**Powered wheel for small mobile robots**

**Who needs it and why**
- Builders of guided vehicles and service robots want a hub servo motor wheel that bolts on as one unit, with motor and encoder inside.
- The servo drive stays in the vehicle.

**Performance**
- Load: 100 kg on one wheel, with up to 500 N sideways at the floor in turns.
- Torque: 3.5 N m continuous at 250 rpm; 8 N m peak for 3 s.
- Supply: 24 V, 150 W continuous.
- Feedback: 4,096 steps a turn, rotor position at switch-on, and winding temperature.
- With the power off, a person can push the vehicle. The drive does the holding, so no parking brake is needed.

**Size and mass**
- 140 mm across the tyre; tyre at least 40 mm wide.
- Wheel body at most 80 mm wide, mounting shaft not counted.
- At most 2.2 kg.

**Fits to**
- A chassis clamp on one side only. It holds a non-turning shaft, 14 mm round, with two flats 12 mm apart over the last 25 mm.
- The clamp's face stands 10 mm from the wheel body.
- One lead to the drive, kept clear of everything that turns.

**Environment**
- Indoor floors that are washed down, 0 to 40 °C.
- Wheel body sealed to IP67.

**Service**
- Opens with hand tools and without damage.
- Parts that wear against the shaft can be renewed without opening the motor.

**Volume and maker**
- 10,000 a year.
- Made by a builder of small electric motors. Dies and moulds are acceptable at this volume. Final assembly is bench work with simple presses.

# The design

**What the floor and the clamp ask**

The wheel carries 981 N. At a radius of 70 mm, 3.5 N m gives 50 N of pull and 8 N m gives 114 N. At 250 rpm the vehicle moves at 1.83 m/s.

The side load is the harder case: 500 N × 70 mm adds 35 N m of tilting. The clamp holds one end of a 14 mm shaft, so that shaft and the bearing spacing come first.

**Direct drive, with the rotor outside**

A small fast motor with a 10:1 gear would need only 0.35 N m. But a person pushing the vehicle would feel the motor's friction ten times over and its inertia a hundred times, and the gears would wear. I drive the wheel directly.

A direct motor could have its rotor inside. In the same 100 mm, a 3.3 mm yoke and 13.5 mm slots would put the air gap at a radius of about 33 mm. With the rotor outside it lies at 44.3 mm. Torque goes with radius squared, so the inner rotor gives about 56% for the same loading. The outer rotor is also already the wheel.

**A motor for 24 V**

I choose 27 teeth and 30 poles, with a winding factor of 0.945. The core is 88.6 mm across and 22 mm long, and the gap to the middle of each flat magnet is 0.47 mm. Each tooth carries 20 turns of 0.85 mm wire, and nine coils in series make a phase.

- With an estimated 1.1 T peak in the gap, a phase gives 2 × 180 × 1.1 × 0.022 × 0.0443 × 0.945 = 0.365 V s/rad.
- With block current that is about 0.60 N m/A, so 3.5 N m takes 5.8 A and 8 N m takes 13.3 A.
- A coil holds about 1.3 m of wire, so a phase has about 0.36 ohm. Two phases lose 2 × 0.36 × 5.8² = 24 W cold and about 32 W warm.
- Output is 3.5 × 26.2 = 92 W, so the warm input stays under 150 W.
- At 250 rpm the winding needs about 16 V against its own field and 5.5 V for warm copper. Inductance takes a little more, so a sagging battery costs speed.

Thirty N38SH magnets line a mild steel ring with 2.5 mm of wall. Bought blocks fit bench assembly: the north poles go in with a spacing jig and the south poles fill the gaps.

**Getting the heat out**

The stator is sealed inside a turning wheel, so its heat leaves by the chassis clamp and across the air gap to the shell. An A380 carrier links core and axle. Its 3 mm web drops about 8 K at 35 W, before its six windows are counted. The steel axle is the bottleneck: 30 mm of it, about 125 mm² in section, would drop some 200 K if it took all 35 W. A 5 mm key takes the torque: 8 N m at 9 mm is 890 N on about 10 mm² of hub, or 89 MPa, where A380 yields near 160 MPa.

I estimate 105 °C in the winding in a room at 25 °C, and 125 °C at 40 °C. How the heat divides between axle and shell must be worked out before release, since both figures rest on it. The drive should trip at 130 °C. A 3 s peak adds about 8 K when turning, and about 12 K at a stall, where two phases take all the current. It can therefore trip the drive after long running in a hot room. The trip must rise to 145 °C, above 125 + 12 = 137 °C, once a test confirms my estimate of 125 °C for the winding, since 8 K is little to spare, and shows that the Hall board's plugs stay within their own limit of 125 °C.

**Bearings on both sides of the stator**

Two bearings side by side in the cover would make a short unit. At 9 mm between centres, 35 N m puts 3.9 kN on each, above the 6002's static rating of 2.85 kN. Set on either side of the stator they stand 40.5 mm apart. The inboard one then sees 642 + 864 = 1,506 N, a margin of 1.9.

The inboard bearing locates the wheel, with a shoulder and a circlip for each ring. The outboard inner ring slides, and a wave spring preloads it with 35 N. The outer rings turn under the load, so they are pressed into their pockets with retaining compound, because aluminium loosens as it warms.

**The axle at the clamp**

The axle bends most where the flats begin, 36.5 mm from the tyre's middle. The moment is 981 × 36.5 mm + 35 N m = 71 N m. The flatted and bored section has a modulus of about 222 mm³, which gives 320 MPa. Toughened 42CrMo4 yields near 750 MPa. A radius of only 0.5 mm at the end of the flats would about double the stress there, to 640 MPa in each hard turn. So they end in a radius of 5 mm, which takes up 3 mm of the axle between clamp and cover. It raises the stress by about a quarter, to 400 MPa. The axle could still crack in time and drop the vehicle, because the clamp's edge presses just where the radius starts. Fatigue must be worked out and tested, there and at the circlip groove beside the inboard bearing: 54 N m on about 265 mm³ is 204 MPa, which the groove's sharp corners could triple. Neither the higher trip nor the puller for opening is in the model below yet; both hold up its release, and so does the axle's fatigue.

**Shell, cover and tyre**

At 10,000 a year, dies pay for the A380 shell and cover. Both are drafted, with ribs behind 3 mm walls, and turned where something fits. The shell's closed end leaves one large joint, at the cover.

Six M3 × 10 screws each clamp 3.3 mm of cover and have 6.7 mm of thread. Their bosses stand out of the barrel into the rubber, where they key the tyre against torque. Two turned grooves hold it sideways.

The natural rubber tyre is vulcanised on the shell before any magnet is near the heat. A stretched-on tyre could be renewed, but would rely on friction. With this one, a worn tyre takes the shell with it.

**Three ways in for water**

- Shaft: a 14 × 25 × 5 lip seal runs on a hardened track. It is pressed in from outside, so it can be renewed there.
- Cover: a 98 × 1.5 O-ring is squeezed from 1.5 to 1.15 mm. The screw holes lie outside it.
- Lead: a rubber boot and potting shut the axle's bore.

**Feedback and wiring that stand still**

A 6 mm magnet on the axis turns with the shell, over a chip (not drawn) at the axle's tip that is set to 1,024 lines, or 4,096 steps. Its holder is 14.8 mm across and passes through the 15 mm bearing bore, so the rotor closes over a finished stator.

Three Hall latches in slot mouths, 40 degrees apart, give position at switch-on. A thermistor lies between coils of two phases.

One lead enters the hollow axle, and its wires leave through a rubber-lined port beside the carrier. Nothing electrical turns, so there are no slip rings.

**Closing it and opening it**

The axle is wired and potted first. The wound stator goes on from the clamp end, then the Hall board, cover, circlip and seal. The rotor closes last, in a guided press, because the magnets pull hard.

To open it, take out six screws and turn two M4 screws into the cover's jacking holes. Cover and stator lift out together. The core can snap back on fingers, so a hand-screwed puller must guide it until it's clear of the magnets. How the puller grips shell and axle past the lead, and how stiff it must be against the magnets, has still to be worked out. To renew the lead, the potting must be dug out.

**Check against the brief**

- 100 kg and 500 N sideways: bearings met by calculation, with a margin of 1.9; axle holds a single load at 320 MPa, but isn't yet safe against fatigue; shell, cover and tyre to be tested.
- 3.5 N m at 250 rpm: not shown yet; 16 + 5.5 = 21.5 V of the 24 is gone before inductance and the drive's own drop, which must be worked out; speed, and temperature at 40 °C, to be tested.
- 8 N m for 3 s: at lower speed only, since 24 V can't drive 13.3 A at 250 rpm; current and heating worked out; to be tested, and missed straight after long running at 40 °C until the trip is raised.
- 24 V, 150 W: met by calculation, about 130 W when warm.
- 4,096 steps, switch-on position, winding temperature: met, the steps by the chip's setting.
- Pushing by hand: no gear or brake resists; cogging and seal drag to be tested, with the phases open.
- 140 mm across, tyre at least 40 mm wide: met, 140 and 46 mm.
- Body at most 80 mm wide: met, 72 mm.
- At most 2.2 kg: met, 2.0 kg.
- Clamp: met; 14 mm, flats 12 mm apart over the full 25 mm, starting 10 mm from the cover. The root radius lies outside the clamp.
- Lead clear of turning parts: met; it leaves the fixed axle's end, 35 mm from the cover.
- IP67 and 0 to 40 °C: to be tested.
- Opening with hand tools, without damage: missed until the puller is designed, and then to be tested with it. The jacking screws part the joint, but the magnets can pull the core sideways as it leaves. Closing needs the guided press.
- Shaft seal renewed from outside: met.
- 10,000 a year, with bench assembly: suited to the dies, moulds and presses chosen.

design.py (build123d, millimetres) builds the pieces and their assembly, and ends with product, the parts list, where each made piece names the folder of its shop programs. Its other words: bodies: what moves as one, the first standing still; joins: how the copies of a body hold; joints: a tree, each at 0 in the pose drawn; flexible: thin and springy; rolls: how it runs on the floor; cables: drawn only; order: each copy with the way it comes from, and how far; show: about six seconds of the product at work; stands: false if it is held, hung or bolted down; mounted: what a wall, door or bench holds; along: threaded on before the wire is fixed; part_of: the larger machine; in_place: wound, tied or threaded where it sits; carries: the load of its use; yearly: how many are made in a year; spec: the ratings, loads, sizes and flows of such a product; drives: what moves each axis; tools: tool points with their payload; tolerances: datums, sizes and fits that matter, by piece. Part 1 of 2:

FILE: design.py
"""Hub servo wheel, 140 mm: a direct-drive outer-rotor motor, 24 V, 3.5 N m at 250 rpm, with a 4096-step encoder.

Round pieces are drawn about z where they sit: z = 0 is the tyre's middle plane, +z points to the drum.
"""
from functools import cache
from math import atan, atan2, cos, degrees, hypot, pi, radians, sin, sqrt, tan

from build123d import *


# Tyre
TYRE_R, TYRE_HALF, CROWN, SHOULDER_R = 70, 23, 0.7, 2
BLOCKS = 36                                   # in each of two rows, half a pitch apart
GROOVE_W, GROOVE_DEPTH, GROOVE_DRAFT = 2.8, 1.8, 16
ZIGZAG, STEP_FROM, STEP_TO, BLOCK_CORNER = 2.2, 10.6, 15.4, 1.4
TREAD_ANGLE = 4.5                             # from a screw to the first pair of blocks

# Shell
FLANGE_R, JOINT_Z, FLANGE_T = 58.5, -19, 4    # the cover meets the flange at JOINT_Z, so that its screws clamp more than their diameter
BARREL_R, BARREL_TOP_R, SHOULDER_Z = 54.4, 53.6, 25.5  # under the tyre
DRUM_R, DRUM_Z, DRUM_EDGE = 46.2, 38, 4.5
DOME_R, DOME_Z, DOME_EDGE = 27, 45.5, 1.5     # the raised centre
DOME_FOOT_Z = 43                              # the drum's end rises to it
WALL = 3
MOUTH_R, CAST_BORE_R, CAST_BORE_TOP_R = 50.5, 49.8, 48.8  # spigot seat 101 H7, and the bore as cast
BOSS_R, CHAMBER_R = 19, 14.3                  # bearing bosses, and the encoder's room
TYRE_RIB_R, TYRE_RIB_Z = 3.7, 11              # screw bosses that also key the tyre
TYRE_KEYS_Z, TYRE_KEY_W, TYRE_KEY_R = (19, 14.5), 2.5, 52.2  # two turned grooves lock the tyre sideways
END_RIBS, END_RIB_T, END_RIB_Z = 12, 1.8, 31
LEAD_IN, RIB_ROOT = 0.5, 0.6

# Cover
COVER_R, COVER_Z, BEVEL_R, BEVEL_Z = 58, -26.5, 50, -24.3
SCREWS, SCREW_CIRCLE_R, SCREW_D, SCREW_L = 6, 53.5, 3, 10
RECESS_D, RECESS_Z, SCREW_HOLE_D = 7, -22.3, 3.4
TAP_DEPTH, TAP_DRILL_D, TAP_DRILL_DEPTH = 9, 2.5, 10.5
SPIGOT_Z, SPIGOT_BORE_R, SPIGOT_PLAY = JOINT_Z + 6, 47, 0.02
ORING_BORE, ORING_CORD, ORING_Z, GLAND_DEPTH, GLAND_W = 98, 1.5, JOINT_Z + 3, 1.15, 2.1
COVER_RIB_T, COVER_RIB_Z, COVER_BOSS_Z = 2, -19.5, -6
AXLE_HOLE_R = 11.7                            # passes the opened circlip, and a sleeve that presses on the inner ring
JACK_D, JACK_AT, JACK_ANGLE, JACK_SPOT_D, JACK_SPOT_Z = 4, 54.3, 135, 5, -24.5  # two M4 holes over the flange jack cover and stator out

# Bearings ISO 15 6002-2RS C3
# The inboard one locates the wheel: each ring is pressed to a shoulder and has a circlip. The outboard one's inner ring slides, on a spring.
JOURNAL_R, BEARING_R, BEARING_W, INNER_RING_R, OUTER_RING_R = 7.5, 16, 9, 10.2, 10.5
INBOARD_Z, OUTBOARD_Z = -18.5, 22             # each bearing's inboard face
LOCATED_Z, POCKET_Z = INBOARD_Z + BEARING_W, OUTBOARD_Z + BEARING_W
POCKET_R = BEARING_R - 0.01                   # 32 N7, with retaining compound: the outer rings turn under the load, in warm aluminium
TIGHT_R, SLIDING_R = JOURNAL_R + 0.001, JOURNAL_R - 0.005  # 15 j5 and 15 g6: the inner rings stand still under the load
CLIP_GROOVE_R, CLIP_GROOVE_W, CLIP_T = 7.15, 1.1, 1        # DIN 471 for a shaft of 15
BORE_GROOVE_R, BORE_GROOVE_W, BORE_CLIP_T = 16.85, 1.3, 1.2  # DIN 472 for a bore of 32
WAVE_H, WAVE_T, WAVE_BORE_R, WAVE_R, WAVE_TURNS, WAVES = 2.7, 0.25, 7.9, 9.7, 3, 3.5  # 35 N, and 28 to 42 over the stack's scatter of 0.4 each way

# Shaft seal DIN 3760 AS 14 x 25 x 5, pressed in from outside
SEAL_R, SEAL_W, SEAL_Z = 12.5, 5, COVER_Z + 0.3
SEAL_FLOOR_Z = SEAL_Z + SEAL_W
TRACK_FROM, TRACK_TO = -29, -22               # the axle is hardened and ground here

# Axle
AXLE_R, FLATS, FLAT_Z, FLAT_ROOT = 7, 12, -36.5, 5   # the flats are full as far as FLAT_Z; their root radius lies beyond it, outside the clamp
AXLE_END_Z = -61.5                            # 35 out of the cover, for a saddle clamp
BORE_R, AXLE_TIP_Z = 3.75, POCKET_Z
COLLAR_R, HUB_FROM, HUB_TO, SEAT_R = 10.5, -6, 5, 9
COLLAR_TO = OUTBOARD_Z - WAVE_H
HUB_PRESS = 0.01                              # the fit centres the hub; key, collar and circlip hold it
HUB_GROOVE_R, HUB_GROOVE_W, HUB_CLIP_T = 8.5, 1.3, 1.2    # DIN 471 for a shaft of 18
KEY_W, KEY_L, KEY_DEPTH, HUB_KEYWAY_R, KEYWAY_CORNER = 5, 10, 3, 11.3, 0.25  # DIN 6885 A 5 x 5 x 10
KEY_Z = (HUB_FROM + HUB_TO) / 2
PORT_W, PORT_L, PORT_Z, PORT_FLOOR = 8, 12, 12.2, 1   # the wires leave the bore through the collar
BOOT_SEAT_R, BOOT_SEAT_Z = 4.5, AXLE_END_Z + 15       # takes the potting and the boot
HOLDER_SEAT_R, HOLDER_SEAT_Z = 5, 19.5
CATCH_R, CATCH_Z, CATCH_W = 5.5, 22.3, 1.5    # groove for the encoder holder's hooks
NOTCH_D, NOTCH_Z = 3, AXLE_TIP_Z + 0.2        # clocks the encoder holder

# Rotor: 30 poles
RING_R, RING_BORE_R, RING_LIP_R, RING_LIP, RING_PRESS = 50, 47.5, 46.5, 1, 0.045
RING_KNURL = 7                                # a straight knurl at the open end keys the ring in the warm shell
POLES, MAGNET_L, MAGNET_T, MAGNET_EDGE = 30, 24, 2.5, 0.1
MAGNET_W = 9.4                                # 0/-0.03: the magnets close the circle with 0.03 of glue between them, which sets their pitch
RING_FROM, RING_TO = -MAGNET_L / 2, MAGNET_L / 2 + RING_LIP
MAGNET_BACK = sqrt(RING_BORE_R ** 2 - (MAGNET_W / 2) ** 2)

# Stator: 27 teeth, a slot on +x
TEETH, SHEETS, SHEET_T = 27, 44, 0.5
PITCH, STACK_HALF = 360 / TEETH, SHEETS * SHEET_T / 2
CORE_R, CORE_BORE_R, SLOT_FLOOR, SHOE_AT, TOOTH_W = 44.3, 26, 29.3, 42.8, 4.4
MOUTH_W, HALL_MOUTH_W, HALL_SLOTS = 2, 4.4, (-3, 0, 3)
TAB_W, TAB_H = 3.9, 1.2
PEGS, PEG_D, PEG_HOLE_D, PEG_AT, PEG_L = 3, 1.5, 1.8, 29, 2  # the holes' room takes up the scatter between moulded pegs and punched sheets
LOCKS, LOCK_D, LOCK_H, LOCK_AT, LOCK_PRESS = 9, 2, 0.25, 33, 0.01  # half-sheared pegs interlock the sheets into one pack
RIDGE_Z, FENCE_R, FENCE_H, HORN_W, HORN_H = 0.5, 28, 3.4, 5.4, 4.2
LINER_T, LINER_TO = 0.2, 42.4
WIRE_D, WIRE_PITCH, FIRST_TURN, TURNS_IN, TURNS_OUT = 0.85, 0.9, 30.4, 13, 7
LAYER_AT = TOOTH_W / 2 + LINER_T + WIRE_D / 2 + 0.02
TURN_Z, LEAD_Z = STACK_HALF + 0.3, 13.3       # where the end turns begin, and where the leads end

# Carrier
HUB_R, WEB_FROM, WEB_TO, RIM_BORE_R, CORE_PRESS = 15, -3, 0, 23, 0.03
RIM_END_Z, RIM_LEAD_IN = -STACK_HALF - 1.5, 1  # the rim runs on past the pack, and leads it on
RIM_KNURL = 16                                # a straight knurl on the rim takes up the scatter of the punched bores
STOP_R, STOP_Z, RIM_SLOT_W, RIM_SLOT_AT = 27.5, 14, TAB_W + 0.1, CORE_BORE_R - TAB_H - 0.1
WINDOWS, WINDOW_D, WINDOW_AT = 6, 5, 18.9
POST_AT, POST_ANGLE, POST_D, POST_SCREW_D, POST_SCREW_L = 24.4, 30, 5.6, 2.5, 6
POST_TAP_DEPTH, POST_DRILL_D, POST_DRILL_DEPTH = 5.5, 2.05, 7

# Hall board, over its sensors in the slot mouths
HALL_Z, HALL_T, HALL_BORE_R, HALL_SPAN, HALL_CORNER, HALL_HOLE_D = 18.4, 1.6, 21.2, 46, 2, 2.7
LEG_AT, LEG_PITCH, LEG_HOLE_D, LEG_OUT = 43.2, 1.27, 0.7, 0.5
NTC_AT, NTC_D, NTC_L = 34.6, 1.5, 4           # in the slot on +x, against a coil of U and one of W: a stall on any two phases heats it
NTC_LEG_D, NTC_HOLE_D = 0.2, 0.45
HALL_SOCKET_AT, ENCODER_SOCKET_AT = (29, 4), (27, -4)  # the middle of each header's back
SOCKET_H, SOCKET_L, PLUG_OUT = 3.15, 4.95, 2  # Samtec Micro Mate, 1 mm pitch
TIE_AT, TIE_ANGLE, TIE_SPAN, TIE_HOLE_D, TIE_W, TIE_T = 32.5, 41, 4.4, 2.2, 1.8, 0.8  # a tie through two holes relieves each plug
SPLICE_D, SPLICE_FROM, SPLICE_TO = 3.2, 20.5, 27.5

# Encoder: holder and board pass through the outboard bearing's bore
HOLDER_R, HOLDER_T, HOLDER_PRESS, HOLDER_FOOT_Z, NOSE_Z = JOURNAL_R - 0.1, 1.5, 0.045, 25, 38.5
HOOK_ANGLE, HOOK_SPAN, HOOK_SLIT, HOOK_R, BARB, HOOK_PLAY, HOOK_END_Z = 90, 28, 14, 4.9, 0.4, 0.15, 20.5
ENCODER_Z, ENCODER_T, ENCODER_R, ENCODER_PLAY, ENCODER_SCREW_AT, ENCODER_HOLE_D = 35, 1, 6.4, 0.04, 4.3, 1.8
ENCODER_POST_D, ENCODER_PILOT_D, ENCODER_PILOT_DEPTH, ENCODER_SCREW_D, ENCODER_SCREW_L = 3.6, 1.35, 3.5, 1.6, 4
ENCODER_WIRE_AT, ENCODER_WIRE_HOLE_D = (3.4, 2.6), 0.5
CUP_R, CUP_Z, CUP_SEAT_Z, DISC_R, DISC_T, GLUE_GAP = 6, 39, 40.5, 3, 2.5, 0.025
CUP_FLOOR_Z = DOME_Z - WALL

# Lead
LEAD_D, BOOT_R, BOOT_FLANGE, BOOT_L, BEAD = 7, 5.7, 1.5, 8, 0.25
PLUG_R, PLUG_L, LEAD_BEND = 6.5, 34, 22
BOOT_TOP_Z, BREAKOUT_Z = AXLE_END_Z + 6.5, AXLE_END_Z + 11  # the potting grips the jacket's end, then each wire
GROMMET_T, GROMMET_DEPTH, RUBBER_PRESS = 0.9, 6.2, 0.04
PHASE_D, HALL_CABLE_D, ENCODER_CABLE_D, CORE_WIRE_D = 1.9, 2.8, 2, 0.6
PHASES_AT, HALL_CABLE_AT = [(0.8, 2), (1.9, 0), (0.8, -2)], (-1.3, 0)   # where they lie in the bore
PHASE_EXIT_Z, HALL_EXIT_Z, ENCODER_EXIT_Z = 13.8, 11.2, 16              # and in the port

FLAT_ANGLE, SCREW_ANGLE = 23, 37
ON_AXIS = Location((0, 0, TYRE_R), (0, 90, 0))
STATOR = ON_AXIS * Rot(0, 0, FLAT_ANGLE - 90)
WHEEL = ON_AXIS * Rot(0, 0, -90 - SCREW_ANGLE)
FLIP = Rot(180, 0, 0)
UP = (Align.CENTER, Align.CENTER, Align.MIN)
DOWN = (Align.CENTER, Align.CENTER, Align.MAX)


def polar(r, angle):
    return r * cos(radians(angle)), r * sin(radians(angle))


def outline(points, plane=Plane.XZ):
    """A closed outline through (u, v) or (u, v, corner radius); on the XZ plane u is the radius."""
    with BuildSketch(plane) as sketch:
        Polygon(*[p[:2] for p in points], align=None)
        for u, v, radius in (p for p in points if len(p) > 2):
            fillet(sketch.vertices().sort_by_distance((u, v, 0))[0], radius)
    return sketch.sketch


def cast_bore(z):
    """Radius of the shell's drafted bore."""
    return CAST_BORE_R + (CAST_BORE_TOP_R - CAST_BORE_R) * (z - JOINT_Z) / (SHOULDER_Z - WALL - JOINT_Z)


def barrel(z):
    """The point at z on the shell's drafted barrel."""
    return BARREL_TOP_R + (BARREL_R - BARREL_TOP_R) * (SHOULDER_Z - z) / (SHOULDER_Z - JOINT_Z - FLANGE_T), z


# The shell's section: its face from the axis outward, its barrel, and its roof from the bore inward
SHELL_FACE = [(0, DOME_Z), (DOME_R - 0.3, DOME_Z, DOME_EDGE), (DOME_R + 0.5, DOME_FOOT_Z, 1.2), (DRUM_R, DRUM_Z, DRUM_EDGE), (DRUM_R, SHOULDER_Z, 1)]
SHELL_BARREL = [(BARREL_TOP_R, SHOULDER_Z, 2), (BARREL_R, JOINT_Z + FLANGE_T, 1), (FLANGE_R, JOINT_Z + FLANGE_T)]
TYRE_KEYS = [p for z in TYRE_KEYS_Z for p in (barrel(z + TYRE_KEY_W), (TYRE_KEY_R, z + TYRE_KEY_W), (TYRE_KEY_R, z), barrel(z))]
TYRE_SEAT = [SHELL_BARREL[0], *TYRE_KEYS, *SHELL_BARREL[1:]]
SHELL_ROOF = [(CAST_BORE_TOP_R, SHOULDER_Z - WALL, 1.5), (DRUM_R - WALL + 0.3, SHOULDER_Z - WALL, 2), (DRUM_R - WALL - 0.3, DRUM_Z - WALL + 0.7, 2),
              (BOSS_R + 0.9, CUP_FLOOR_Z - 0.5, 1.5), (BOSS_R, OUTBOARD_Z, 0.8)]
SHELL_CROWN = [(DRUM_R - 1.5, DRUM_Z - 1.5), (BOSS_R, DOME_Z - 1.5)]  # the middle of the end wall
SHELL_CHAMBER = [(CHAMBER_R - 0.7, CUP_FLOOR_Z, 1.5), (CUP_R + 2.5, CUP_FLOOR_Z, 0.8), (CUP_R + 2.2, CUP_SEAT_Z)]
SHELL_BORE = [(MOUTH_R + LEAD_IN, JOINT_Z), (MOUTH_R, JOINT_Z + 2 * LEAD_IN), (MOUTH_R, RING_FROM - 1.5), (RING_R, RING_FROM - 0.5), (RING_R, RING_TO)]
SHELL_POCKET = [(POCKET_R + LEAD_IN, OUTBOARD_Z), (POCKET_R, OUTBOARD_Z + LEAD_IN), (POCKET_R, POCKET_Z)]


def end_rib():
    """A drafted rib with a rounded edge, along +x."""
    half, top = END_RIB_T / 2, DOME_Z - 2
    root = half + (top - END_RIB_Z) * tan(radians(2.5))
    with BuildPart() as rib:
        extrude(outline([(-half, END_RIB_Z, 0.8), (half, END_RIB_Z, 0.8), (root, top), (-root, top)], Plane.YZ.offset(BOSS_R - 1)), amount=DRUM_R - BOSS_R - 1)
    return rib.part


def shell_body(section):
    """The cup with its ribs and bosses, from its section as cast or as turned."""
    with BuildPart() as body:
        # Ribs between the bearing boss and the drum
        with PolarLocations(0, END_RIBS, 180 / END_RIBS):
            add(end_rib())
        revolve(outline([*SHELL_CROWN, (BOSS_R, DOME_Z), (DRUM_R, DOME_Z)]), Axis.Z, mode=Mode.SUBTRACT)
        revolve(outline(section), Axis.Z)
        fillet(body.edges(Select.NEW), RIB_ROOT)
        # Screw bosses along the barrel
        with PolarLocations(0, SCREWS):
            add(tyre_rib())
    return body.part


@cache
def make_shell():
    with BuildPart() as shell:
        add(shell_body([*SHELL_FACE, *TYRE_SEAT, (FLANGE_R, JOINT_Z), *SHELL_BORE, (cast_bore(RING_TO), RING_TO), *SHELL_ROOF, *SHELL_POCKET,
                        (CHAMBER_R, POCKET_Z), *SHELL_CHAMBER, (CUP_R, CUP_SEAT_Z), (CUP_R, CUP_FLOOR_Z), (0, CUP_FLOOR_Z)]))
        with Locations(Plane(origin=(0, 0, JOINT_Z), z_dir=(0, 0, -1))):
            with PolarLocations(SCREW_CIRCLE_R, SCREWS):
                Hole(SCREW_D / 2, TAP_DEPTH)
                Hole(TAP_DRILL_D / 2, TAP_DRILL_DEPTH)
    return shell.part


@cache
def tyre_rib():
    """One boss: a half cone that stands out of the barrel."""
    with BuildPart() as rib:
        with Locations((SCREW_CIRCLE_R, 0, JOINT_Z + 1)):
            Cone(TYRE_RIB_R, TYRE_RIB_R - 0.7, TYRE_RIB_Z - JOINT_Z - 1, align=UP)
        fillet(rib.edges().sort_by(Axis.Z)[-1], 1.5)
        Cylinder(SCREW_CIRCLE_R - 1.5, 4 * TYRE_HALF, mode=Mode.SUBTRACT)
    return rib.part


def tread_block():
    """One block of the inboard row, standing on +x; its point lies a quarter pitch behind that axis."""
    p, sunk, edge = 2 * TYRE_R * tan(radians(180 / BLOCKS)), GROOVE_DEPTH + 0.8, TYRE_HALF + 4
    gap = GROOVE_W / 2 - (sunk - 0.3) * tan(radians(GROOVE_DRAFT))    # half a groove, at the block's foot
    zig, step = atan(4 * ZIGZAG / p), gap * tan(atan(p / 2 / (STEP_TO - STEP_FROM)) / 2)
    cheek = -ZIGZAG - gap * tan(pi / 4 - zig / 2)
    corners = [(0, ZIGZAG - gap / cos(zig)), (gap - p / 2, cheek), (gap - p / 2, step - STEP_FROM), (gap, step - STEP_TO), (gap, -edge),
               (p - gap, -edge), (p - gap, -STEP_TO - step), (p / 2 - gap, -STEP_FROM - step), (p / 2 - gap, cheek)]
    with BuildPart() as block:
        foot = Plane.YZ.offset(TYRE_R - sunk)
        extrude(outline([(s - p / 4, z, BLOCK_CORNER) for s, z in corners], foot), amount=sunk + 0.3)
        draft(block.faces().sort_by(Axis.X)[1:-1], foot, GROOVE_DRAFT)
    return block.part


@cache
def tyre_envelope():
    """The tyre without its grooves, solid to the axis."""
    with BuildPart() as envelope:
        with BuildSketch(Plane.XZ) as section:
            with BuildLine():
                Polyline((TYRE_R - CROWN, TYRE_HALF), (0, TYRE_HALF), (0, -TYRE_HALF), (TYRE_R - CROWN, -TYRE_HALF))
                ThreePointArc((TYRE_R - CROWN, -TYRE_HALF), (TYRE_R, 0), (TYRE_R - CROWN, TYRE_HALF))
            make_face()
            fillet(section.vertices().group_by(Axis.X)[-1], SHOULDER_R)
        revolve(axis=Axis.Z)
    return envelope.part


@cache
def tread():
    """Both rows of blocks on their carcass."""
    block = tread_block()
    with BuildPart() as blocks:
        Cylinder(TYRE_R - GROOVE_DEPTH, 2 * TYRE_HALF + 2)
        with PolarLocations(0, BLOCKS, TREAD_ANGLE):
            add([block, FLIP * block])
        add(tyre_envelope(), mode=Mode.INTERSECT)
    return blocks.part


@cache
def make_tyre():
    with BuildPart() as tyre:
        add(tread())
        # The bore is the shell's barrel, grooves, flange and ribs, with a recess for the cover
        revolve(outline([(0, SHOULDER_Z), *TYRE_SEAT, (FLANGE_R, COVER_Z), (0, COVER_Z)]), Axis.Z, mode=Mode.SUBTRACT)
        with PolarLocations(0, SCREWS):
            add(tyre_rib(), mode=Mode.SUBTRACT)
    return tyre.part


# The cover's section: its face, its spigot, its back as cast, the bearing's pocket and the seal's seat
SPIGOT_R, GLAND_R = MOUTH_R - SPIGOT_PLAY, MOUTH_R - GLAND_DEPTH
COVER_FACE = [(BEVEL_R, COVER_Z, 6), (COVER_R, BEVEL_Z, 0.5), (COVER_R, JOINT_Z)]
COVER_SPIGOT = [(SPIGOT_R, SPIGOT_Z - 2 * LEAD_IN), (SPIGOT_R - LEAD_IN, SPIGOT_Z)]
COVER_BACK = [(SPIGOT_BORE_R + 0.3, SPIGOT_Z), (SPIGOT_BORE_R - 0.2, COVER_Z + WALL, 1.5), (BOSS_R + 0.6, COVER_Z + WALL, 1.5), (BOSS_R, COVER_BOSS_Z, 0.8)]
COVER_POCKET = [(POCKET_R + LEAD_IN, COVER_BOSS_Z), (POCKET_R, COVER_BOSS_Z - LEAD_IN), (POCKET_R, INBOARD_Z), (AXLE_HOLE_R, INBOARD_Z), (AXLE_HOLE_R, SEAL_FLOOR_Z)]
SEAL_SEAT = [(SEAL_R, SEAL_FLOOR_Z), (SEAL_R, COVER_Z + 0.6), (SEAL_R + 0.3, COVER_Z)]
JACKS = [polar(JACK_AT, JACK_ANGLE + turn) for turn in (0, 180)]


def cover_body(section):
    """The disc with its ribs, from its section as cast or as turned."""
    with BuildPart() as body:
        revolve(outline(section), Axis.Z)
        with BuildSketch(Plane.XY.offset(COVER_RIB_Z)):
            with PolarLocations((BOSS_R + SPIGOT_BORE_R) / 2, SCREWS, 180 / SCREWS):
                Rectangle(SPIGOT_BORE_R - BOSS_R + 2, COVER_RIB_T)
        extrude(amount=COVER_Z + WALL - COVER_RIB_Z - 0.5, taper=-5)
        fillet(body.edges(Select.NEW), RIB_ROOT)
    return body.part


@cache
def make_cover():
    with BuildPart() as cover:
        add(cover_body([*COVER_FACE, (SPIGOT_R, JOINT_Z), *COVER_SPIGOT, *COVER_BACK, *COVER_POCKET, *SEAL_SEAT]))
        # O-ring groove
        with BuildSketch(Plane.XY.offset(ORING_Z)):
            Circle(COVER_R)
            Circle(GLAND_R, mode=Mode.SUBTRACT)
        extrude(amount=GLAND_W / 2, both=True, mode=Mode.SUBTRACT)
        # Groove for the outer ring's circlip
        with Locations((0, 0, LOCATED_Z)):
            Cylinder(BORE_GROOVE_R, BORE_GROOVE_W, align=UP, mode=Mode.SUBTRACT)
        with Locations(Plane(origin=(0, 0, COVER_Z), z_dir=(0, 0, -1))):
            with PolarLocations(SCREW_CIRCLE_R, SCREWS):
                CounterBoreHole(SCREW_HOLE_D / 2, RECESS_D / 2, RECESS_Z - COVER_Z, JOINT_Z - COVER_Z)
        with Locations([Plane(origin=(*at, COVER_Z), z_dir=(0, 0, -1)) for at in JACKS]):
            CounterBoreHole(JACK_D / 2, JACK_SPOT_D / 2, JACK_SPOT_Z - COVER_Z, JOINT_Z - COVER_Z)
    return cover.part


def axle_ends(stock=0):
    """The axle's outside from each end to the collar; stock stays on the faces that are ground."""
    track, tight, seat, sliding = (r + stock for r in (AXLE_R, TIGHT_R, SEAT_R + HUB_PRESS, SLIDING_R))
    run_out = [(AXLE_R, TRACK_FROM), (track, TRACK_FROM + LEAD_IN)] if stock else []
    return ([(AXLE_R - LEAD_IN, AXLE_END_Z), (AXLE_R, AXLE_END_Z + LEAD_IN), *run_out, (track, TRACK_TO), (tight, TRACK_TO + 2 * LEAD_IN), (tight, LOCATED_Z),
             (seat - 0.3, LOCATED_Z), (seat, LOCATED_Z + LEAD_IN), (seat, HUB_TO), (COLLAR_R, HUB_TO)],
            [(sliding - LEAD_IN, AXLE_TIP_Z), (sliding, AXLE_TIP_Z - LEAD_IN), (sliding, COLLAR_TO), (COLLAR_R, COLLAR_TO)])


AXLE_GROOVES = [(INBOARD_Z, CLIP_GROOVE_R, CLIP_GROOVE_W), (HUB_FROM, HUB_GROOVE_R, HUB_GROOVE_W)]  # each lies inboard of its z


@cache
def make_axle():
    long_end, short_end = axle_ends()
    with BuildPart() as axle:
        revolve(outline([
            *long_end, *reversed(short_end), (HOLDER_SEAT_R + 0.3, AXLE_TIP_Z), (HOLDER_SEAT_R, AXLE_TIP_Z - 0.3),
            (HOLDER_SEAT_R, HOLDER_SEAT_Z), (BORE_R, HOLDER_SEAT_Z), (BORE_R, BOOT_SEAT_Z),
            (BOOT_SEAT_R, BOOT_SEAT_Z), (BOOT_SEAT_R, AXLE_END_Z + 0.3), (BOOT_SEAT_R + 0.3, AXLE_END_Z)]), Axis.Z)
        # Grooves for both circlips, and for the hooks inside the tip
        for z, floor_r, width in AXLE_GROOVES:
            with BuildSketch(Plane.XY.offset(z)):
                Circle(COLLAR_R)
                Circle(floor_r, mode=Mode.SUBTRACT)
            extrude(amount=-width, mode=Mode.SUBTRACT)
        with Locations((0, 0, CATCH_Z)):
            Cylinder(CATCH_R, CATCH_W, align=DOWN, mode=Mode.SUBTRACT)
        # Two flats for the chassis clamp, each ending in a radius
        with BuildSketch(Plane.XZ) as flats:
            with Locations([(side * (FLATS / 2 + 2 * FLAT_ROOT), FLAT_Z + FLAT_ROOT) for side in (1, -1)]):
                RectangleRounded(4 * FLAT_ROOT, FLAT_Z - AXLE_END_Z + 3 * FLAT_ROOT, FLAT_ROOT, align=(Align.CENTER, Align.MAX))
        extrude(amount=AXLE_R, both=True, mode=Mode.SUBTRACT)
        # Keyway and the holder's notch on one side, the wire port on the other
        with BuildSketch(Plane.YZ.offset(SEAT_R - KEY_DEPTH)):
            with Locations((0, KEY_Z)):
                SlotOverall(KEY_L, KEY_W, rotation=90)
        extrude(amount=KEY_W, mode=Mode.SUBTRACT)
        with BuildSketch(Plane.YZ):
            with Locations((0, NOTCH_Z)):
                Circle(NOTCH_D / 2)
        extrude(amount=JOURNAL_R, mode=Mode.SUBTRACT)
        with BuildSketch(Plane.YZ.offset(-PORT_FLOOR)):
            with Locations((0, PORT_Z)):
                SlotOverall(PORT_L, PORT_W, rotation=90)
        extrude(amount=-COLLAR_R, mode=Mode.SUBTRACT)
    return axle.part


@cache
def make_rotor_ring():
    outer_r = RING_R + RING_PRESS
    with BuildPart() as ring:
        revolve(outline([
            (RING_BORE_R + 0.3, RING_FROM), (outer_r, RING_FROM), (outer_r, RING_TO - 1), (outer_r - 0.4, RING_TO), (RING_LIP_R, RING_TO),
            (RING_LIP_R, RING_TO - RING_LIP), (RING_BORE_R, RING_TO - RING_LIP), (RING_BORE_R, RING_FROM + 0.3)]), Axis.Z)
    return ring.part


@cache
def make_magnet():
    with BuildPart() as magnet:
        Box(MAGNET_T, MAGNET_W, MAGNET_L, align=(Align.MAX, Align.CENTER, Align.CENTER))
        chamfer(magnet.edges().filter_by(Axis.Z).group_by(Axis.X)[0], MAGNET_EDGE)
    return magnet.part


POSTS = [polar(POST_AT, side * POST_ANGLE) for side in (1, -1)]
RIM_R = CORE_BORE_R + CORE_PRESS


# The carrier's section as far as it stays as cast: the inboard pocket, and the outboard side from the flange to the hub
CARRIER_POCKET = [(HUB_R - 0.3, HUB_FROM), (HUB_R, WEB_FROM, 1), (RIM_BORE_R - 0.2, WEB_FROM, 1), (RIM_BORE_R + 0.3, RIM_END_Z)]
CARRIER_TOP = [(STOP_R - 0.2, STOP_Z), (RIM_BORE_R + 0.4, STOP_Z), (RIM_BORE_R - 0.3, WEB_TO, 1), (HUB_R, WEB_TO, 1), (HUB_R - 0.3, HUB_TO)]


def carrier_body(section):
    """Hub, web and rim with posts and windows, from the section as cast or as turned."""
    with BuildPart() as body:
        # Posts for the Hall board, trimmed to the rim below the flange
        with Locations([(*at, WEB_TO - 1) for at in POSTS]):
            Cone(POST_D / 2 + 0.5, POST_D / 2 - 0.2, HALL_Z - WEB_TO + 1, align=UP)
        revolve(outline([(RIM_R - 1, WEB_FROM), (STOP_R + 2, WEB_FROM), (STOP_R + 2, STACK_HALF + 2), (RIM_R - 1, STACK_HALF + 2)]), Axis.Z, mode=Mode.SUBTRACT)
        revolve(outline(section), Axis.Z)
        with Locations((0, 0, WEB_FROM)):
            with PolarLocations(WINDOW_AT, WINDOWS):
                Cone(WINDOW_D / 2 - 0.3, WINDOW_D / 2, WEB_TO - WEB_FROM, align=UP, mode=Mode.SUBTRACT)
    return body.part


@cache
def make_carrier():
    with BuildPart() as carrier:
        add(carrier_body([(SEAT_R, HUB_FROM), *CARRIER_POCKET, (RIM_R - 0.3, RIM_END_Z), (RIM_R, RIM_END_Z + RIM_LEAD_IN), (RIM_R, STACK_HALF),
                          (STOP_R, STACK_HALF), *CARRIER_TOP, (SEAT_R + LEAD_IN, HUB_TO), (SEAT_R, HUB_TO - LEAD_IN)]))
        with Locations([(*at, HALL_Z) for at in POSTS]):
            Hole(POST_SCREW_D / 2, POST_TAP_DEPTH)
            Hole(POST_DRILL_D / 2, POST_DRILL_DEPTH)
        # Keyway in the hub, and the slot that takes the laminations' tabs
        with BuildSketch():
            RectangleRounded(HUB_KEYWAY_R, KEY_W, KEYWAY_CORNER, align=(Align.MIN, Align.CENTER))
            with Locations((RIM_SLOT_AT, 0)):
                Rectangle(4, RIM_SLOT_W, align=(Align.MIN, Align.CENTER))
        extrude(amount=STOP_Z, both=True, mode=Mode.SUBTRACT)
    return carrier.part


def on_tooth(u, w):
    """A point u out along the first tooth and w beside its middle, toward the slot on +x."""
    a = radians(PITCH / 2)
    return u * cos(a) + w * sin(a), u * sin(a) - w * cos(a)


# A slot's flanks would meet at SLOT_APEX; its floor is the arc that joins them
HALF_SINE = sin(radians(PITCH / 2))
SLOT_APEX = TOOTH_W / 2 / HALF_SINE
SLOT_ROOT_R = (SLOT_FLOOR - SLOT_APEX) * HALF_SINE / (1 - HALF_SINE)


def slot_outline(mouth):
    """The slot on +x with a mouth of that width, from beyond the rim round its floor and back."""
    corner = on_tooth(SHOE_AT, TOOTH_W / 2)
    lip = (corner[0] + (corner[1] - mouth / 2) * tan(radians(PITCH / 2)), mouth / 2)
    half = [(CORE_R + 1, mouth / 2), lip, (*corner, 0.3)]
    return [*half, (SLOT_APEX, 0, SLOT_ROOT_R), *((p[0], -p[1], *p[2:]) for p in reversed(half))]


def slot_mouth(slot):
    return HALL_MOUTH_W if slot in [s % TEETH for s in HALL_SLOTS] else MOUTH_W


PEG_PLACES = [polar(PEG_AT, 180 + k * 360 / PEGS) for k in range(PEGS)]
LOCK_PLACES = [polar(LOCK_AT, 180 + k * 360 / LOCKS) for k in range(LOCKS)]


@cache
def make_lamination():
    with BuildPart() as lamination:
        with BuildSketch():
            Circle(CORE_R)
            Circle(CORE_BORE_R, mode=Mode.SUBTRACT)
            with Locations((CORE_BORE_R - TAB_H, 0)):
                RectangleRounded(2 * TAB_H, TAB_W, 0.3, align=(Align.MIN, Align.CENTER))
            slots = {mouth: outline(slot_outline(mouth), Plane.XY) for mouth in (MOUTH_W, HALL_MOUTH_W)}
            add([Rot(0, 0, k * PITCH) * slots[slot_mouth(k)] for k in range(TEETH)], mode=Mode.SUBTRACT)
            with Locations(PEG_PLACES):
                Circle(PEG_HOLE_D / 2, mode=Mode.SUBTRACT)
        extrude(amount=SHEET_T)
        # Interlocks: a pit below, a peg above
        with Locations(LOCK_PLACES):
            Cylinder(LOCK_D / 2, LOCK_H, align=UP, mode=Mode.SUBTRACT)
        with Locations([(*at, SHEET_T) for at in LOCK_PLACES]):
            Cylinder(LOCK_D / 2 + LOCK_PRESS, LOCK_H, align=UP)
    return lamination.part


def insulator_tooth():
    """A ridge that the end turns lie on, and a horn that keeps them from the air gap."""
    with BuildPart() as tooth:
        with BuildSketch(Plane.YZ.offset(SLOT_FLOOR - 0.6)):
            with Locations((0, RIDGE_Z)):
                Circle(TOOTH_W / 2)
            split(bisect_by=Plane.XZ.offset(-RIDGE_Z), keep=Keep.BOTTOM)
            Rectangle(TOOTH_W, RIDGE_Z, align=(Align.CENTER, Align.MIN))
        extrude(amount=SHOE_AT - SLOT_FLOOR + 1)
        with BuildSketch():
            with Locations((SHOE_AT, 0)):
                Rectangle(1.2, HORN_W, align=(Align.MIN, Align.CENTER))
        extrude(amount=HORN_H, taper=1)
    return tooth.part


def lock_pockets():
    """Room under an insulator for the last sheet's pegs."""
    with BuildPart() as pockets:
        with Locations(LOCK_PLACES):
            Cylinder(LOCK_D / 2 + 0.25, LOCK_H + 0.1, align=UP)
    return pockets.part


@cache
def make_insulator():
    """An end plate for the core: a fence inside the coils, a ridge and a horn on each tooth, and three pegs."""
    with BuildPart() as insulator:
        revolve(outline([(FENCE_R, 0), (SLOT_FLOOR, 0), (SLOT_FLOOR - 0.1, FENCE_H), (FENCE_R + 0.1, FENCE_H)]), Axis.Z)
        with PolarLocations(0, TEETH, PITCH / 2):
            add(insulator_tooth())
        with Locations(PEG_PLACES):
            Cylinder(PEG_D / 2, PEG_L, align=DOWN)
        add(lock_pockets(), mode=Mode.SUBTRACT)
    return insulator.part


@cache
def make_slot_liner():
    """A U of film that lines the slot on +x."""
    (x0, y0), (x1, y1) = on_tooth(LINER_TO, TOOTH_W / 2), on_tooth(LINER_TO, TOOTH_W / 2 + LINER_T)
    section = [(x0, y0), (SLOT_APEX, 0, SLOT_ROOT_R), (x0, -y0), (x1, -y1), (SLOT_APEX + LINER_T / HALF_SINE, 0, SLOT_ROOT_R - LINER_T), (x1, y1)]
    with BuildPart() as liner:
        extrude(outline(section, Plane.XY), amount=STACK_HALF + RIDGE_Z, both=True)
    return liner.part


def coil_runs():
    """Where each straight run of the wire lies beside a tooth on +x: out along the tooth in the first layer, back in the second."""
    first = [(FIRST_TURN + k * WIRE_PITCH / 2, (-1) ** k * LAYER_AT) for k in range(2 * TURNS_IN)]
    turn_back, outer = first[-1][0] + WIRE_PITCH / 3, LAYER_AT + WIRE_PITCH
    return [*first, (turn_back, outer), *((turn_back - (k + 0.7) * WIRE_PITCH / 2, (-1) ** k * outer) for k in range(1, 2 * TURNS_OUT))]


@cache
def make_coil():
    runs = coil_runs()
    with BuildPart() as coil:
        with BuildLine() as wire:
            z = LEAD_Z
            for k, (here, there) in enumerate(zip(runs, runs[1:])):
                way = 1 if k % 2 else -1
                Line((*here, z), (*here, way * TURN_Z))
                z = way * TURN_Z
                TangentArc((*here, z), (*there, z), tangent=(0, 0, way))
            Line((*runs[-1], z), (*runs[-1], LEAD_Z))
        with BuildSketch(Plane((*runs[0], LEAD_Z))):
            Circle(WIRE_D / 2)
        sweep(path=wire.wire())
    return coil.part


# The sensors hang under the board with their legs up, so that leg 1 (supply) lies on +y and leg 3 (output) on -y
HALL_LEGS, NTC_LEGS = (LEG_PITCH, 0, -LEG_PITCH), (-LEG_PITCH / 2, LEG_PITCH / 2)
TIE_HOLES = [polar(TIE_AT + out * TIE_SPAN / 2, side * TIE_ANGLE) for side in (1, -1) for out in (1, -1)]


@cache
def make_hall_board():
    with BuildPart() as board:
        with BuildSketch() as sector:
            with BuildLine():
                CenterArc((0, 0), CORE_R, -HALL_SPAN, 2 * HALL_SPAN)
                CenterArc((0, 0), HALL_BORE_R, -HALL_SPAN, 2 * HALL_SPAN)
                for side in (1, -1):
                    Line(polar(HALL_BORE_R, side * HALL_SPAN), polar(CORE_R, side * HALL_SPAN))
            make_face()
            fillet(sector.vertices(), HALL_CORNER)
            with Locations(POSTS):
                Circle(HALL_HOLE_D / 2, mode=Mode.SUBTRACT)
            with Locations(TIE_HOLES):
                Circle(TIE_HOLE_D / 2, mode=Mode.SUBTRACT)
            with Locations([Rot(0, 0, slot * PITCH) * Pos(LEG_AT, y) for slot in HALL_SLOTS for y in HALL_LEGS]):
                Circle(LEG_HOLE_D / 2, mode=Mode.SUBTRACT)
            with Locations([(NTC_AT, y) for y in NTC_LEGS]):
                Circle(NTC_HOLE_D / 2, mode=Mode.SUBTRACT)
        extrude(amount=HALL_T)
    return board.part


LEG_TOP = HALL_Z + HALL_T + LEG_OUT


@cache
def make_hall_sensor():
    """TO-92S, 4.1 x 3 x 1.5, its sensing face toward the magnets."""
    with BuildPart() as sensor:
        with Locations((CORE_R - 0.05, 0, STACK_HALF)):
            Box(1.5, 4.1, 3, align=(Align.MAX, Align.CENTER, Align.MAX))
        chamfer(sensor.edges().filter_by(Axis.Z).group_by(Axis.X)[-1], 0.5)
        with Locations([(LEG_AT, y, STACK_HALF) for y in HALL_LEGS]):
            Box(0.4, 0.4, LEG_TOP - STACK_HALF, align=UP)
    return sensor.part


@cache
def make_thermistor():
    with BuildPart() as thermistor:
        with Locations((NTC_AT, 0, STACK_HALF)):
            Cylinder(NTC_D / 2, NTC_L, align=DOWN)
        fillet(thermistor.edges().sort_by(Axis.Z)[0], 0.6)
        with Locations([(NTC_AT, y, STACK_HALF) for y in NTC_LEGS]):
            Cylinder(NTC_LEG_D / 2, LEG_TOP - STACK_HALF, align=UP)
    return thermistor.part


@cache
def make_socket(ways):
    """Header, its mouth toward +z."""
    with BuildPart() as socket:
        Box(ways + 2, SOCKET_H, SOCKET_L, align=UP)
        with Locations((0, 0.2, 1.25)):
            Box(ways + 1, SOCKET_H - 1, SOCKET_L, align=UP, mode=Mode.SUBTRACT)
    return socket.part


@cache
def make_plug(ways):
    """Housing, as it sits in its header; the tongue lies off the middle, so that it goes in one way only."""
    with BuildPart() as plug:
        with Locations((0, 0.2, 1.25)):
            Box(ways + 1, SOCKET_H - 1, SOCKET_L - 1.25, align=UP)
        with Locations((0, 0.1, SOCKET_L)):
            Box(ways + 1.6, SOCKET_H - 0.3, PLUG_OUT, align=UP)
    return plug.part


@cache
def make_splice():
    with BuildPart() as splice:
        Cylinder(SPLICE_D / 2, SPLICE_TO - SPLICE_FROM, align=UP)
        chamfer(splice.edges().filter_by(GeomType.CIRCLE), 0.4)
    return splice.part


ENCODER_SCREWS = [(side * ENCODER_SCREW_AT, 0) for side in (1, -1)]
ENCODER_WIRES = [(x * ENCODER_WIRE_AT[0], y * ENCODER_WIRE_AT[1]) for x, y in ((-1, -1), (1, -1), (1, 1), (-1, 1))]  # 5 V, ground, A, B


def at_hooks(section, span):
    """A section revolved through span degrees at each of the holder's two hooks."""
    with BuildPart() as sectors:
        for angle in (HOOK_ANGLE, HOOK_ANGLE + 180):
            revolve(outline(section, Plane.XZ.rotated((0, 0, angle - span / 2))), Axis.Z, span)
    return sectors.part


# A hook's outer face from its barb up through the deck, and the window beside it through which the mould forms it
DECK_Z, BARB_R, BARB_Z = AXLE_TIP_Z + HOLDER_T, HOLDER_SEAT_R + BARB, CATCH_Z - HOOK_PLAY
HOOK_FACE = [(BARB_R, BARB_Z), (HOOK_R, BARB_Z), (HOOK_R - 0.1, DECK_Z)]
HOOK_WINDOW = [*HOOK_FACE[1:], (BARB_R + 0.7, DECK_Z), (BARB_R + 0.4, BARB_Z)]


@cache
def make_encoder_holder():
    """The spigot centres it, the tab clocks it, and two hooks lock it in the axle. Its nose centres and guards the board, and leads the axle into the bearing."""
    spigot_r, foot_z, gap_r, seat_r = HOLDER_SEAT_R + HOLDER_PRESS, HOLDER_FOOT_Z, BARB_R + 1, ENCODER_R + ENCODER_PLAY
    with BuildPart() as holder:
        revolve(outline([
            (BORE_R - 0.5, foot_z), (spigot_r - 0.3, foot_z), (spigot_r, foot_z + 0.6), (spigot_r, AXLE_TIP_Z, 0.35), (HOLDER_R, AXLE_TIP_Z),
            (HOLDER_R - 0.07, NOSE_Z - 0.8), (HOLDER_R - 0.37, NOSE_Z), (seat_r + 0.07, NOSE_Z), (seat_r - 0.05, DECK_Z), (BORE_R - 0.5, DECK_Z)]), Axis.Z)
        # Gaps in the spigot, a hook in each, and its window
        add(at_hooks([(BORE_R - 1, foot_z), (gap_r, foot_z), (gap_r, AXLE_TIP_Z), (BORE_R - 1, AXLE_TIP_Z)], HOOK_SPAN + 2 * HOOK_SLIT), mode=Mode.SUBTRACT)
        add(at_hooks([(BORE_R - 0.5, HOOK_END_Z), (HOOK_R - 0.2, HOOK_END_Z), (BARB_R, BARB_Z - 0.4), *HOOK_FACE, (BORE_R - 0.5, DECK_Z)], HOOK_SPAN))
        add(at_hooks(HOOK_WINDOW, HOOK_SPAN + HOOK_SLIT), mode=Mode.SUBTRACT)
        # The drafted bore, which thins the hooks toward their ends
        with Locations((0, 0, HOOK_END_Z)):
            Cone(BORE_R + 0.25, BORE_R, DECK_Z - HOOK_END_Z, align=UP, mode=Mode.SUBTRACT)
        # Tab that sits in the axle's notch
        with BuildSketch(Plane.YZ.offset(HOLDER_SEAT_R - 0.3)):
            with Locations((0, NOTCH_Z - 0.1)):
                Circle(NOTCH_D / 2 - 0.15)
        extrude(amount=HOLDER_R - HOLDER_SEAT_R)
        # Screw posts, tied to the nose
        with BuildSketch(Plane.XY.offset(AXLE_TIP_Z)):
            with Locations(ENCODER_SCREWS):
                Circle(ENCODER_POST_D / 2)
            with PolarLocations(ENCODER_SCREW_AT, len(ENCODER_SCREWS)):
                Rectangle(ENCODER_R + 0.3 - ENCODER_SCREW_AT, ENCODER_POST_D, align=(Align.MIN, Align.CENTER))
        extrude(amount=ENCODER_Z - AXLE_TIP_Z)
        with Locations([(*at, ENCODER_Z) for at in ENCODER_SCREWS]):
            Hole(ENCODER_PILOT_D / 2, ENCODER_PILOT_DEPTH)
    return holder.part


@cache
def make_encoder_board():
    with BuildPart() as board:
        with BuildSketch():
            Circle(ENCODER_R)
            with Locations(ENCODER_SCREWS):
                Circle(ENCODER_HOLE_D / 2, mode=Mode.SUBTRACT)
            with Locations(ENCODER_WIRES):
                Circle(ENCODER_WIRE_HOLE_D / 2, mode=Mode.SUBTRACT)
        extrude(amount=ENCODER_T)
    return board.part


@cache
def make_magnet_cup():
    outer_r, pocket_r = CUP_R - GLUE_GAP, DISC_R + GLUE_GAP
    with BuildPart() as cup:
        revolve(outline([
            (0, CUP_Z + DISC_T), (pocket_r, CUP_Z + DISC_T), (pocket_r, CUP_Z + 0.3), (pocket_r + 0.3, CUP_Z), (outer_r - 0.3, CUP_Z), (outer_r, CUP_Z + 0.3),
            (outer_r, CUP_FLOOR_Z - 0.3), (outer_r - 0.3, CUP_FLOOR_Z), (0, CUP_FLOOR_Z)]), Axis.Z)
    return cup.part


@cache
def make_encoder_magnet():
    with BuildPart() as magnet:
        Cylinder(DISC_R, DISC_T, align=UP)
        chamfer(magnet.edges().filter_by(GeomType.CIRCLE), 0.15)
    return magnet.part


@cache
def make_cable_boot():
    """Two beads seal in the axle; the tail spares the lead a sharp bend."""
    bore_r, shank_r, top_z, flange_z = LEAD_D / 2, BOOT_SEAT_R + RUBBER_PRESS, BOOT_TOP_Z, AXLE_END_Z - BOOT_FLANGE
    beads = [p for z in (AXLE_END_Z + 2, AXLE_END_Z + 4.5) for p in ((shank_r, z - 0.8), (shank_r + BEAD, z, 0.8), (shank_r, z + 0.8))]
    with BuildPart() as boot:
        revolve(outline([
            (bore_r, AXLE_END_Z - BOOT_L), (bore_r + 1, AXLE_END_Z - BOOT_L, 0.4), (BOOT_SEAT_R + 0.5, flange_z), (BOOT_R, flange_z, 0.5), (BOOT_R, AXLE_END_Z),
            (shank_r, AXLE_END_Z), *beads, (shank_r, top_z - 0.5), (BOOT_SEAT_R - 0.3, top_z), (bore_r, top_z)]), Axis.Z)
    return boot.part


@cache
def make_port_grommet():
    """Lines the axle's port, so that the wires never touch its edge."""
    with BuildPart() as grommet:
        with BuildSketch():
            SlotOverall(PORT_L + 2 * RUBBER_PRESS, PORT_W + 2 * RUBBER_PRESS)
        extrude(amount=-GROMMET_DEPTH)
        chamfer(grommet.edges().group_by(Axis.Z)[0], 0.3)
        with BuildSketch():
            SlotOverall(PORT_L + 2 * GROMMET_T, PORT_W + 2 * GROMMET_T)
        extrude(amount=GROMMET_T)
        with BuildSketch():
            SlotOverall(PORT_L - 2 * GROMMET_T, PORT_W - 2 * GROMMET_T)
        extrude(amount=GROMMET_DEPTH, both=True, mode=Mode.SUBTRACT)
        fillet(grommet.edges().group_by(Axis.Z)[-1], 0.5)
    return grommet.part


@cache
def make_potting():
    """Resin in the axle's mouth, under the boot: it anchors the jacket and shuts the bore round the wires."""
    with BuildPart() as potting:
        with Locations((0, 0, BOOT_TOP_Z)):
            Cylinder(BOOT_SEAT_R - GLUE_GAP, BOOT_SEAT_Z - GLUE_GAP - BOOT_TOP_Z, align=UP)
            Cylinder(LEAD_D / 2 + 0.01, BREAKOUT_Z - BOOT_TOP_Z, align=UP, mode=Mode.SUBTRACT)
        with BuildSketch(Plane.XY.offset(BREAKOUT_Z)):
            for places, d in ((PHASES_AT, PHASE_D), ([HALL_CABLE_AT], HALL_CABLE_D)):
                with Locations(places):
                    Circle(d / 2 + 0.01)
        extrude(amount=BOOT_SEAT_Z - BREAKOUT_Z, mode=Mode.SUBTRACT)
    return potting.part

@cache
def make_cable_tie(cable_d):
    """Drawn shut round the board's web and the cable, which runs along y; its tail is cut off."""
    half, top = (TIE_SPAN - TIE_T) / 2, HALL_T + cable_d + 0.05
    with BuildPart() as tie:
        for grown, mode in ((TIE_T, Mode.ADD), (0, Mode.SUBTRACT)):
            loop = [(side * (half + grown), z, radius + grown) for side, z, radius in ((-1, -grown, 0.3), (1, -grown, 0.3), (1, top + grown, 1.4), (-1, top + grown, 1.4))]
            extrude(outline(loop), amount=TIE_W / 2, both=True, mode=mode)
        with Locations((0, 0, top)):
            Box(3.4, 3.4, 2.6, align=UP)
    return tie.part


@cache
def make_motor_plug():
    """Moulded on the lead: a keyed shroud round three power pins and eight signal pins."""
    with BuildPart() as plug:
        revolve(outline([(0, 0), (LEAD_D / 2 + 0.8, 0), (PLUG_R - 1, 10), (PLUG_R, 10, 0.5), (PLUG_R, PLUG_L, 0.4), (PLUG_R - 1, PLUG_L),
                         (PLUG_R - 1, PLUG_L - 9), (0, PLUG_L - 9)]), Axis.Z)
        with Locations((0, 0, PLUG_L - 9)):
            with PolarLocations(1.8, 3):
                Cylinder(0.9, 7, align=UP)
            with PolarLocations(4.1, 8, 22.5):
                Cylinder(0.35, 6, align=UP)
            with Locations((PLUG_R - 1.2, 0)):
                Box(1.2, 1.2, 9, align=UP)
    return plug.part


@cache
def make_bearing_ring(bore_r, outer_r):
    with BuildPart() as ring:
        Cylinder(outer_r, BEARING_W, align=UP)
        Cylinder(bore_r, BEARING_W, align=UP, mode=Mode.SUBTRACT)
        chamfer(ring.edges().filter_by(GeomType.CIRCLE).filter_by(lambda e: round(e.radius, 1) in (JOURNAL_R, BEARING_R)), 0.3)
    return ring.part


@cache
def make_shaft_seal():
    """Its closed face and dust lip, at z = 0, look out; grease fills the room behind them. The lips are drawn 0.1 and 0.2 into the axle."""
    with BuildPart() as seal:
        revolve(outline([
            (AXLE_R - 0.1, 0), (SEAL_R - 0.3, 0), (SEAL_R + 0.04, 0.5), (SEAL_R + 0.04, SEAL_W - 0.5), (SEAL_R - 0.3, SEAL_W),
            (SEAL_R - 1.1, SEAL_W), (SEAL_R - 1.1, 1.3), (AXLE_R + 1.8, 1.3), (AXLE_R + 1.8, SEAL_W - 0.9), (AXLE_R + 0.4, SEAL_W - 0.9),
            (AXLE_R - 0.2, SEAL_W - 1.7), (AXLE_R + 0.8, 1.3), (AXLE_R - 0.1, 0.3)]), Axis.Z)
    return seal.part


@cache
def make_o_ring():
    with BuildPart() as ring:
        Torus((ORING_BORE + ORING_CORD) / 2, ORING_CORD / 2)
    return ring.part


def wave_height(turn):
    """The underside of the spring's wire after so many turns: it swings between the turn below and the turn above."""
    low, high = (WAVE_H * min(max((turn + side) / WAVE_TURNS, 0), 1) for side in (-0.5, 0.5))
    return low + 0.01 + (high - low - WAVE_T - 0.02) * (1 + cos(2 * pi * WAVES * turn)) / 2


@cache
def make_wave_washer():
    """A crest-to-crest wave spring of flat wire, pressed from a free height of 4.8 down to WAVE_H."""
    turns = [k / (6 * WAVES) for k in range(round(6 * WAVES * WAVE_TURNS) + 1)]
    rims = [Edge.make_spline([Vector(*polar(r, 360 * turn), wave_height(turn)) for turn in turns], parameters=turns) for r in (WAVE_BORE_R, WAVE_R)]
    with BuildPart() as washer:
        add(Solid.extrude(Face.make_surface_from_curves(*rims), (0, 0, WAVE_T)))
    return washer.part


@cache
def make_circlip(groove_r, thickness, back, lug, eye_d):
    with BuildPart() as clip:
        with BuildSketch():
            with Locations((0.4, 0)):
                Circle(groove_r + back - 0.4)
            with Locations([polar(groove_r + lug / 2 - 0.1, 180 + side * 15) for side in (1, -1)]):
                Circle(lug / 2)
                Circle(eye_d / 2, mode=Mode.SUBTRACT)
            Circle(groove_r, mode=Mode.SUBTRACT)
            Rectangle(2 * groove_r, 1.4, align=(Align.MAX, Align.CENTER), mode=Mode.SUBTRACT)
        extrude(amount=thickness)
    return clip.part


@cache
def make_bore_circlip(back=3.2, lug=5.4, eye_d=2.5):
    with BuildPart() as clip:
        with BuildSketch():
            Circle(BORE_GROOVE_R)
            with Locations((-0.6, 0)):
                Circle(BORE_GROOVE_R - back + 0.6, mode=Mode.SUBTRACT)
            with Locations([polar(BORE_GROOVE_R - lug / 2 - 0.1, 180 + side * 27) for side in (1, -1)]):
                Circle(lug / 2)
                Circle(eye_d / 2, mode=Mode.SUBTRACT)
            Rectangle(2 * BORE_GROOVE_R, 9, align=(Align.MAX, Align.CENTER), mode=Mode.SUBTRACT)
        extrude(amount=BORE_CLIP_T)
    return clip.part


@cache
def make_key():
    with BuildPart() as key:
        with BuildSketch(Plane.YZ):
            SlotOverall(KEY_L - 0.1, KEY_W - 0.01, rotation=90)
        extrude(amount=KEY_W)
    return key.part


@cache
def make_screw(d, length, head_d, head_h, socket=None):
    """A cap screw with a hexagon socket, or else a pan head with a cross."""
    tip = [(0, -length), (0.38 * d, -length), (d / 2, 0.12 * d - length)]
    with BuildPart() as screw:
        revolve(outline([*tip, (d / 2, 0), (head_d / 2, 0), (head_d / 2, head_h, 0.1 * d if socket else 0.5 * head_h), (0, head_h)]), Axis.Z)
        with BuildSketch(Plane.XY.offset(head_h)):
            if socket:
                RegularPolygon(socket / 2, 6, major_radius=False)
            else:
                Rectangle(d, d / 4)
                Rectangle(d / 4, d)
        extrude(amount=-0.55 * head_h, mode=Mode.SUBTRACT)
    return screw.part


# Winding: three neighbouring coils make a group, the middle one reversed; every third group belongs to one phase.
PHASE_STARTS = (9, 12, 15)                    # the teeth on which U, V and W begin
SPLICE_Z, SPLICE_ANGLES = STOP_Z + SPLICE_D / 2, (158, 180, 202)


def tooth_place(tooth):
    return Rot(0, 0, (tooth + 0.5) * PITCH)


def lead_of(tooth, end):
    """Radius and angle of a coil's start (0) or finish (-1)."""
    u, w = coil_runs()[end]
    return hypot(u, w), (tooth + 0.5) * PITCH + degrees(atan2(w, u))


def splice_place(angle):
    return Rot(0, 0, angle) * Pos(SPLICE_FROM, 0, SPLICE_Z) * Rot(0, 90, 0)


HALL_SOCKET = Pos(*HALL_SOCKET_AT, HALL_Z + HALL_T + SOCKET_H / 2) * Rot(-90, 0, 0) * Rot(0, 0, 180)
ENCODER_SOCKET = Pos(*ENCODER_SOCKET_AT, HALL_Z + HALL_T + SOCKET_H / 2) * Rot(90, 0, 0)
MOTOR_PLUG = Location((AXLE_END_Z - BOOT_L - LEAD_BEND, LEAD_BEND, TYRE_R), (-90, 0, 0))

if __name__ == "__main__":
    inner_ring, outer_ring = make_bearing_ring(JOURNAL_R, INNER_RING_R), make_bearing_ring(OUTER_RING_R, BEARING_R)
    cover_screw = make_screw(SCREW_D, SCREW_L, 5.5, 3, socket=2.5)
    board_screw = make_screw(POST_SCREW_D, POST_SCREW_L, 5, 2)
    encoder_screw = make_screw(ENCODER_SCREW_D, ENCODER_SCREW_L, 3, 1.2)
    bearing_clip, hub_clip = make_circlip(CLIP_GROOVE_R, CLIP_T, 2.2, 3.6, 1.7), make_circlip(HUB_GROOVE_R, HUB_CLIP_T, 2.4, 3.9, 2)
    assembly = Compound(children=[
        STATOR * make_axle(),  # Axle-1
        STATOR * Pos(SEAT_R - KEY_DEPTH, 0, KEY_Z) * make_key(),  # Key-1
        STATOR * make_carrier(),  # Carrier-1
        STATOR * Pos(0, 0, HUB_FROM - HUB_CLIP_T) * Rot(0, 0, 90) * hub_clip,  # Hub circlip-1
        *[STATOR * Pos(0, 0, STACK_HALF - (k + 1) * SHEET_T) * make_lamination() for k in range(SHEETS)],  # Lamination
        *[STATOR * side * Pos(0, 0, STACK_HALF) * make_insulator() for side in (Location(), FLIP)],  # Insulator
        *[STATOR * Rot(0, 0, k * PITCH) * make_slot_liner() for k in range(TEETH)],  # Slot liner
        *[STATOR * tooth_place(k) * make_coil() for k in range(TEETH)],  # Coil
        *[STATOR * splice_place(angle) * make_splice() for angle in SPLICE_ANGLES],  # Phase splice
        STATOR * Pos(0, 0, HALL_Z) * make_hall_board(),  # Hall board-1
        *[STATOR * Rot(0, 0, slot * PITCH) * make_hall_sensor() for slot in HALL_SLOTS],  # Hall sensor
        STATOR * make_thermistor(),  # Thermistor-1
        STATOR * HALL_SOCKET * make_socket(8),  # Hall socket-1
        STATOR * HALL_SOCKET * make_plug(8),  # Hall plug-1
        *[STATOR * Pos(*at, HALL_Z + HALL_T) * board_screw for at in POSTS],  # Hall board screw
        *[STATOR * Pos(0, 0, z) * inner_ring for z in (INBOARD_Z, OUTBOARD_Z)],  # Bearing inner ring
        STATOR * Pos(0, 0, COLLAR_TO) * make_wave_washer(),  # Wave washer-1
        STATOR * Pos(0, 0, INBOARD_Z - CLIP_T) * bearing_clip,  # Circlip-1
        STATOR * make_encoder_holder(),  # Encoder holder-1
        STATOR * Pos(0, 0, ENCODER_Z) * make_encoder_board(),  # Encoder board-1
        STATOR * ENCODER_SOCKET * make_socket(4),  # Encoder socket-1
        STATOR * ENCODER_SOCKET * make_plug(4),  # Encoder plug-1
        *[STATOR * Pos(*at, ENCODER_Z + ENCODER_T) * encoder_screw for at in ENCODER_SCREWS],  # Encoder screw
        STATOR * Pos(-COLLAR_R, 0, PORT_Z) * Rot(0, -90, 0) * make_port_grommet(),  # Port grommet-1
        STATOR * Rot(0, 0, TIE_ANGLE) * Pos(TIE_AT, 0, HALL_Z) * make_cable_tie(HALL_CABLE_D),  # Cable tie-1
        STATOR * Rot(0, 0, -TIE_ANGLE) * Pos(TIE_AT, 0, HALL_Z) * make_cable_tie(ENCODER_CABLE_D),  # Encoder tie-1
        STATOR * make_potting(),  # Potting-1
        STATOR * make_cable_boot(),  # Cable boot-1
        MOTOR_PLUG * make_motor_plug(),  # Motor plug-1
        WHEEL * make_shell(),  # Shell-1
        WHEEL * make_tyre(),  # Tyre-1
        WHEEL * make_rotor_ring(),  # Rotor ring-1
        *[WHEEL * place * make_magnet() for place in PolarLocations(MAGNET_BACK, POLES)],  # Magnet
        WHEEL * make_magnet_cup(),  # Magnet cup-1
        WHEEL * Pos(0, 0, CUP_Z) * make_encoder_magnet(),  # Encoder magnet-1
        *[WHEEL * Pos(0, 0, z) * outer_ring for z in (INBOARD_Z, OUTBOARD_Z)],  # Bearing outer ring
        WHEEL * make_cover(),  # Cover-1
        WHEEL * Pos(0, 0, LOCATED_Z) * make_bore_circlip(),  # Bore circlip-1
        WHEEL * Pos(0, 0, SEAL_Z) * make_shaft_seal(),  # Shaft seal-1
        WHEEL * Pos(0, 0, ORING_Z) * make_o_ring(),  # O-ring-1
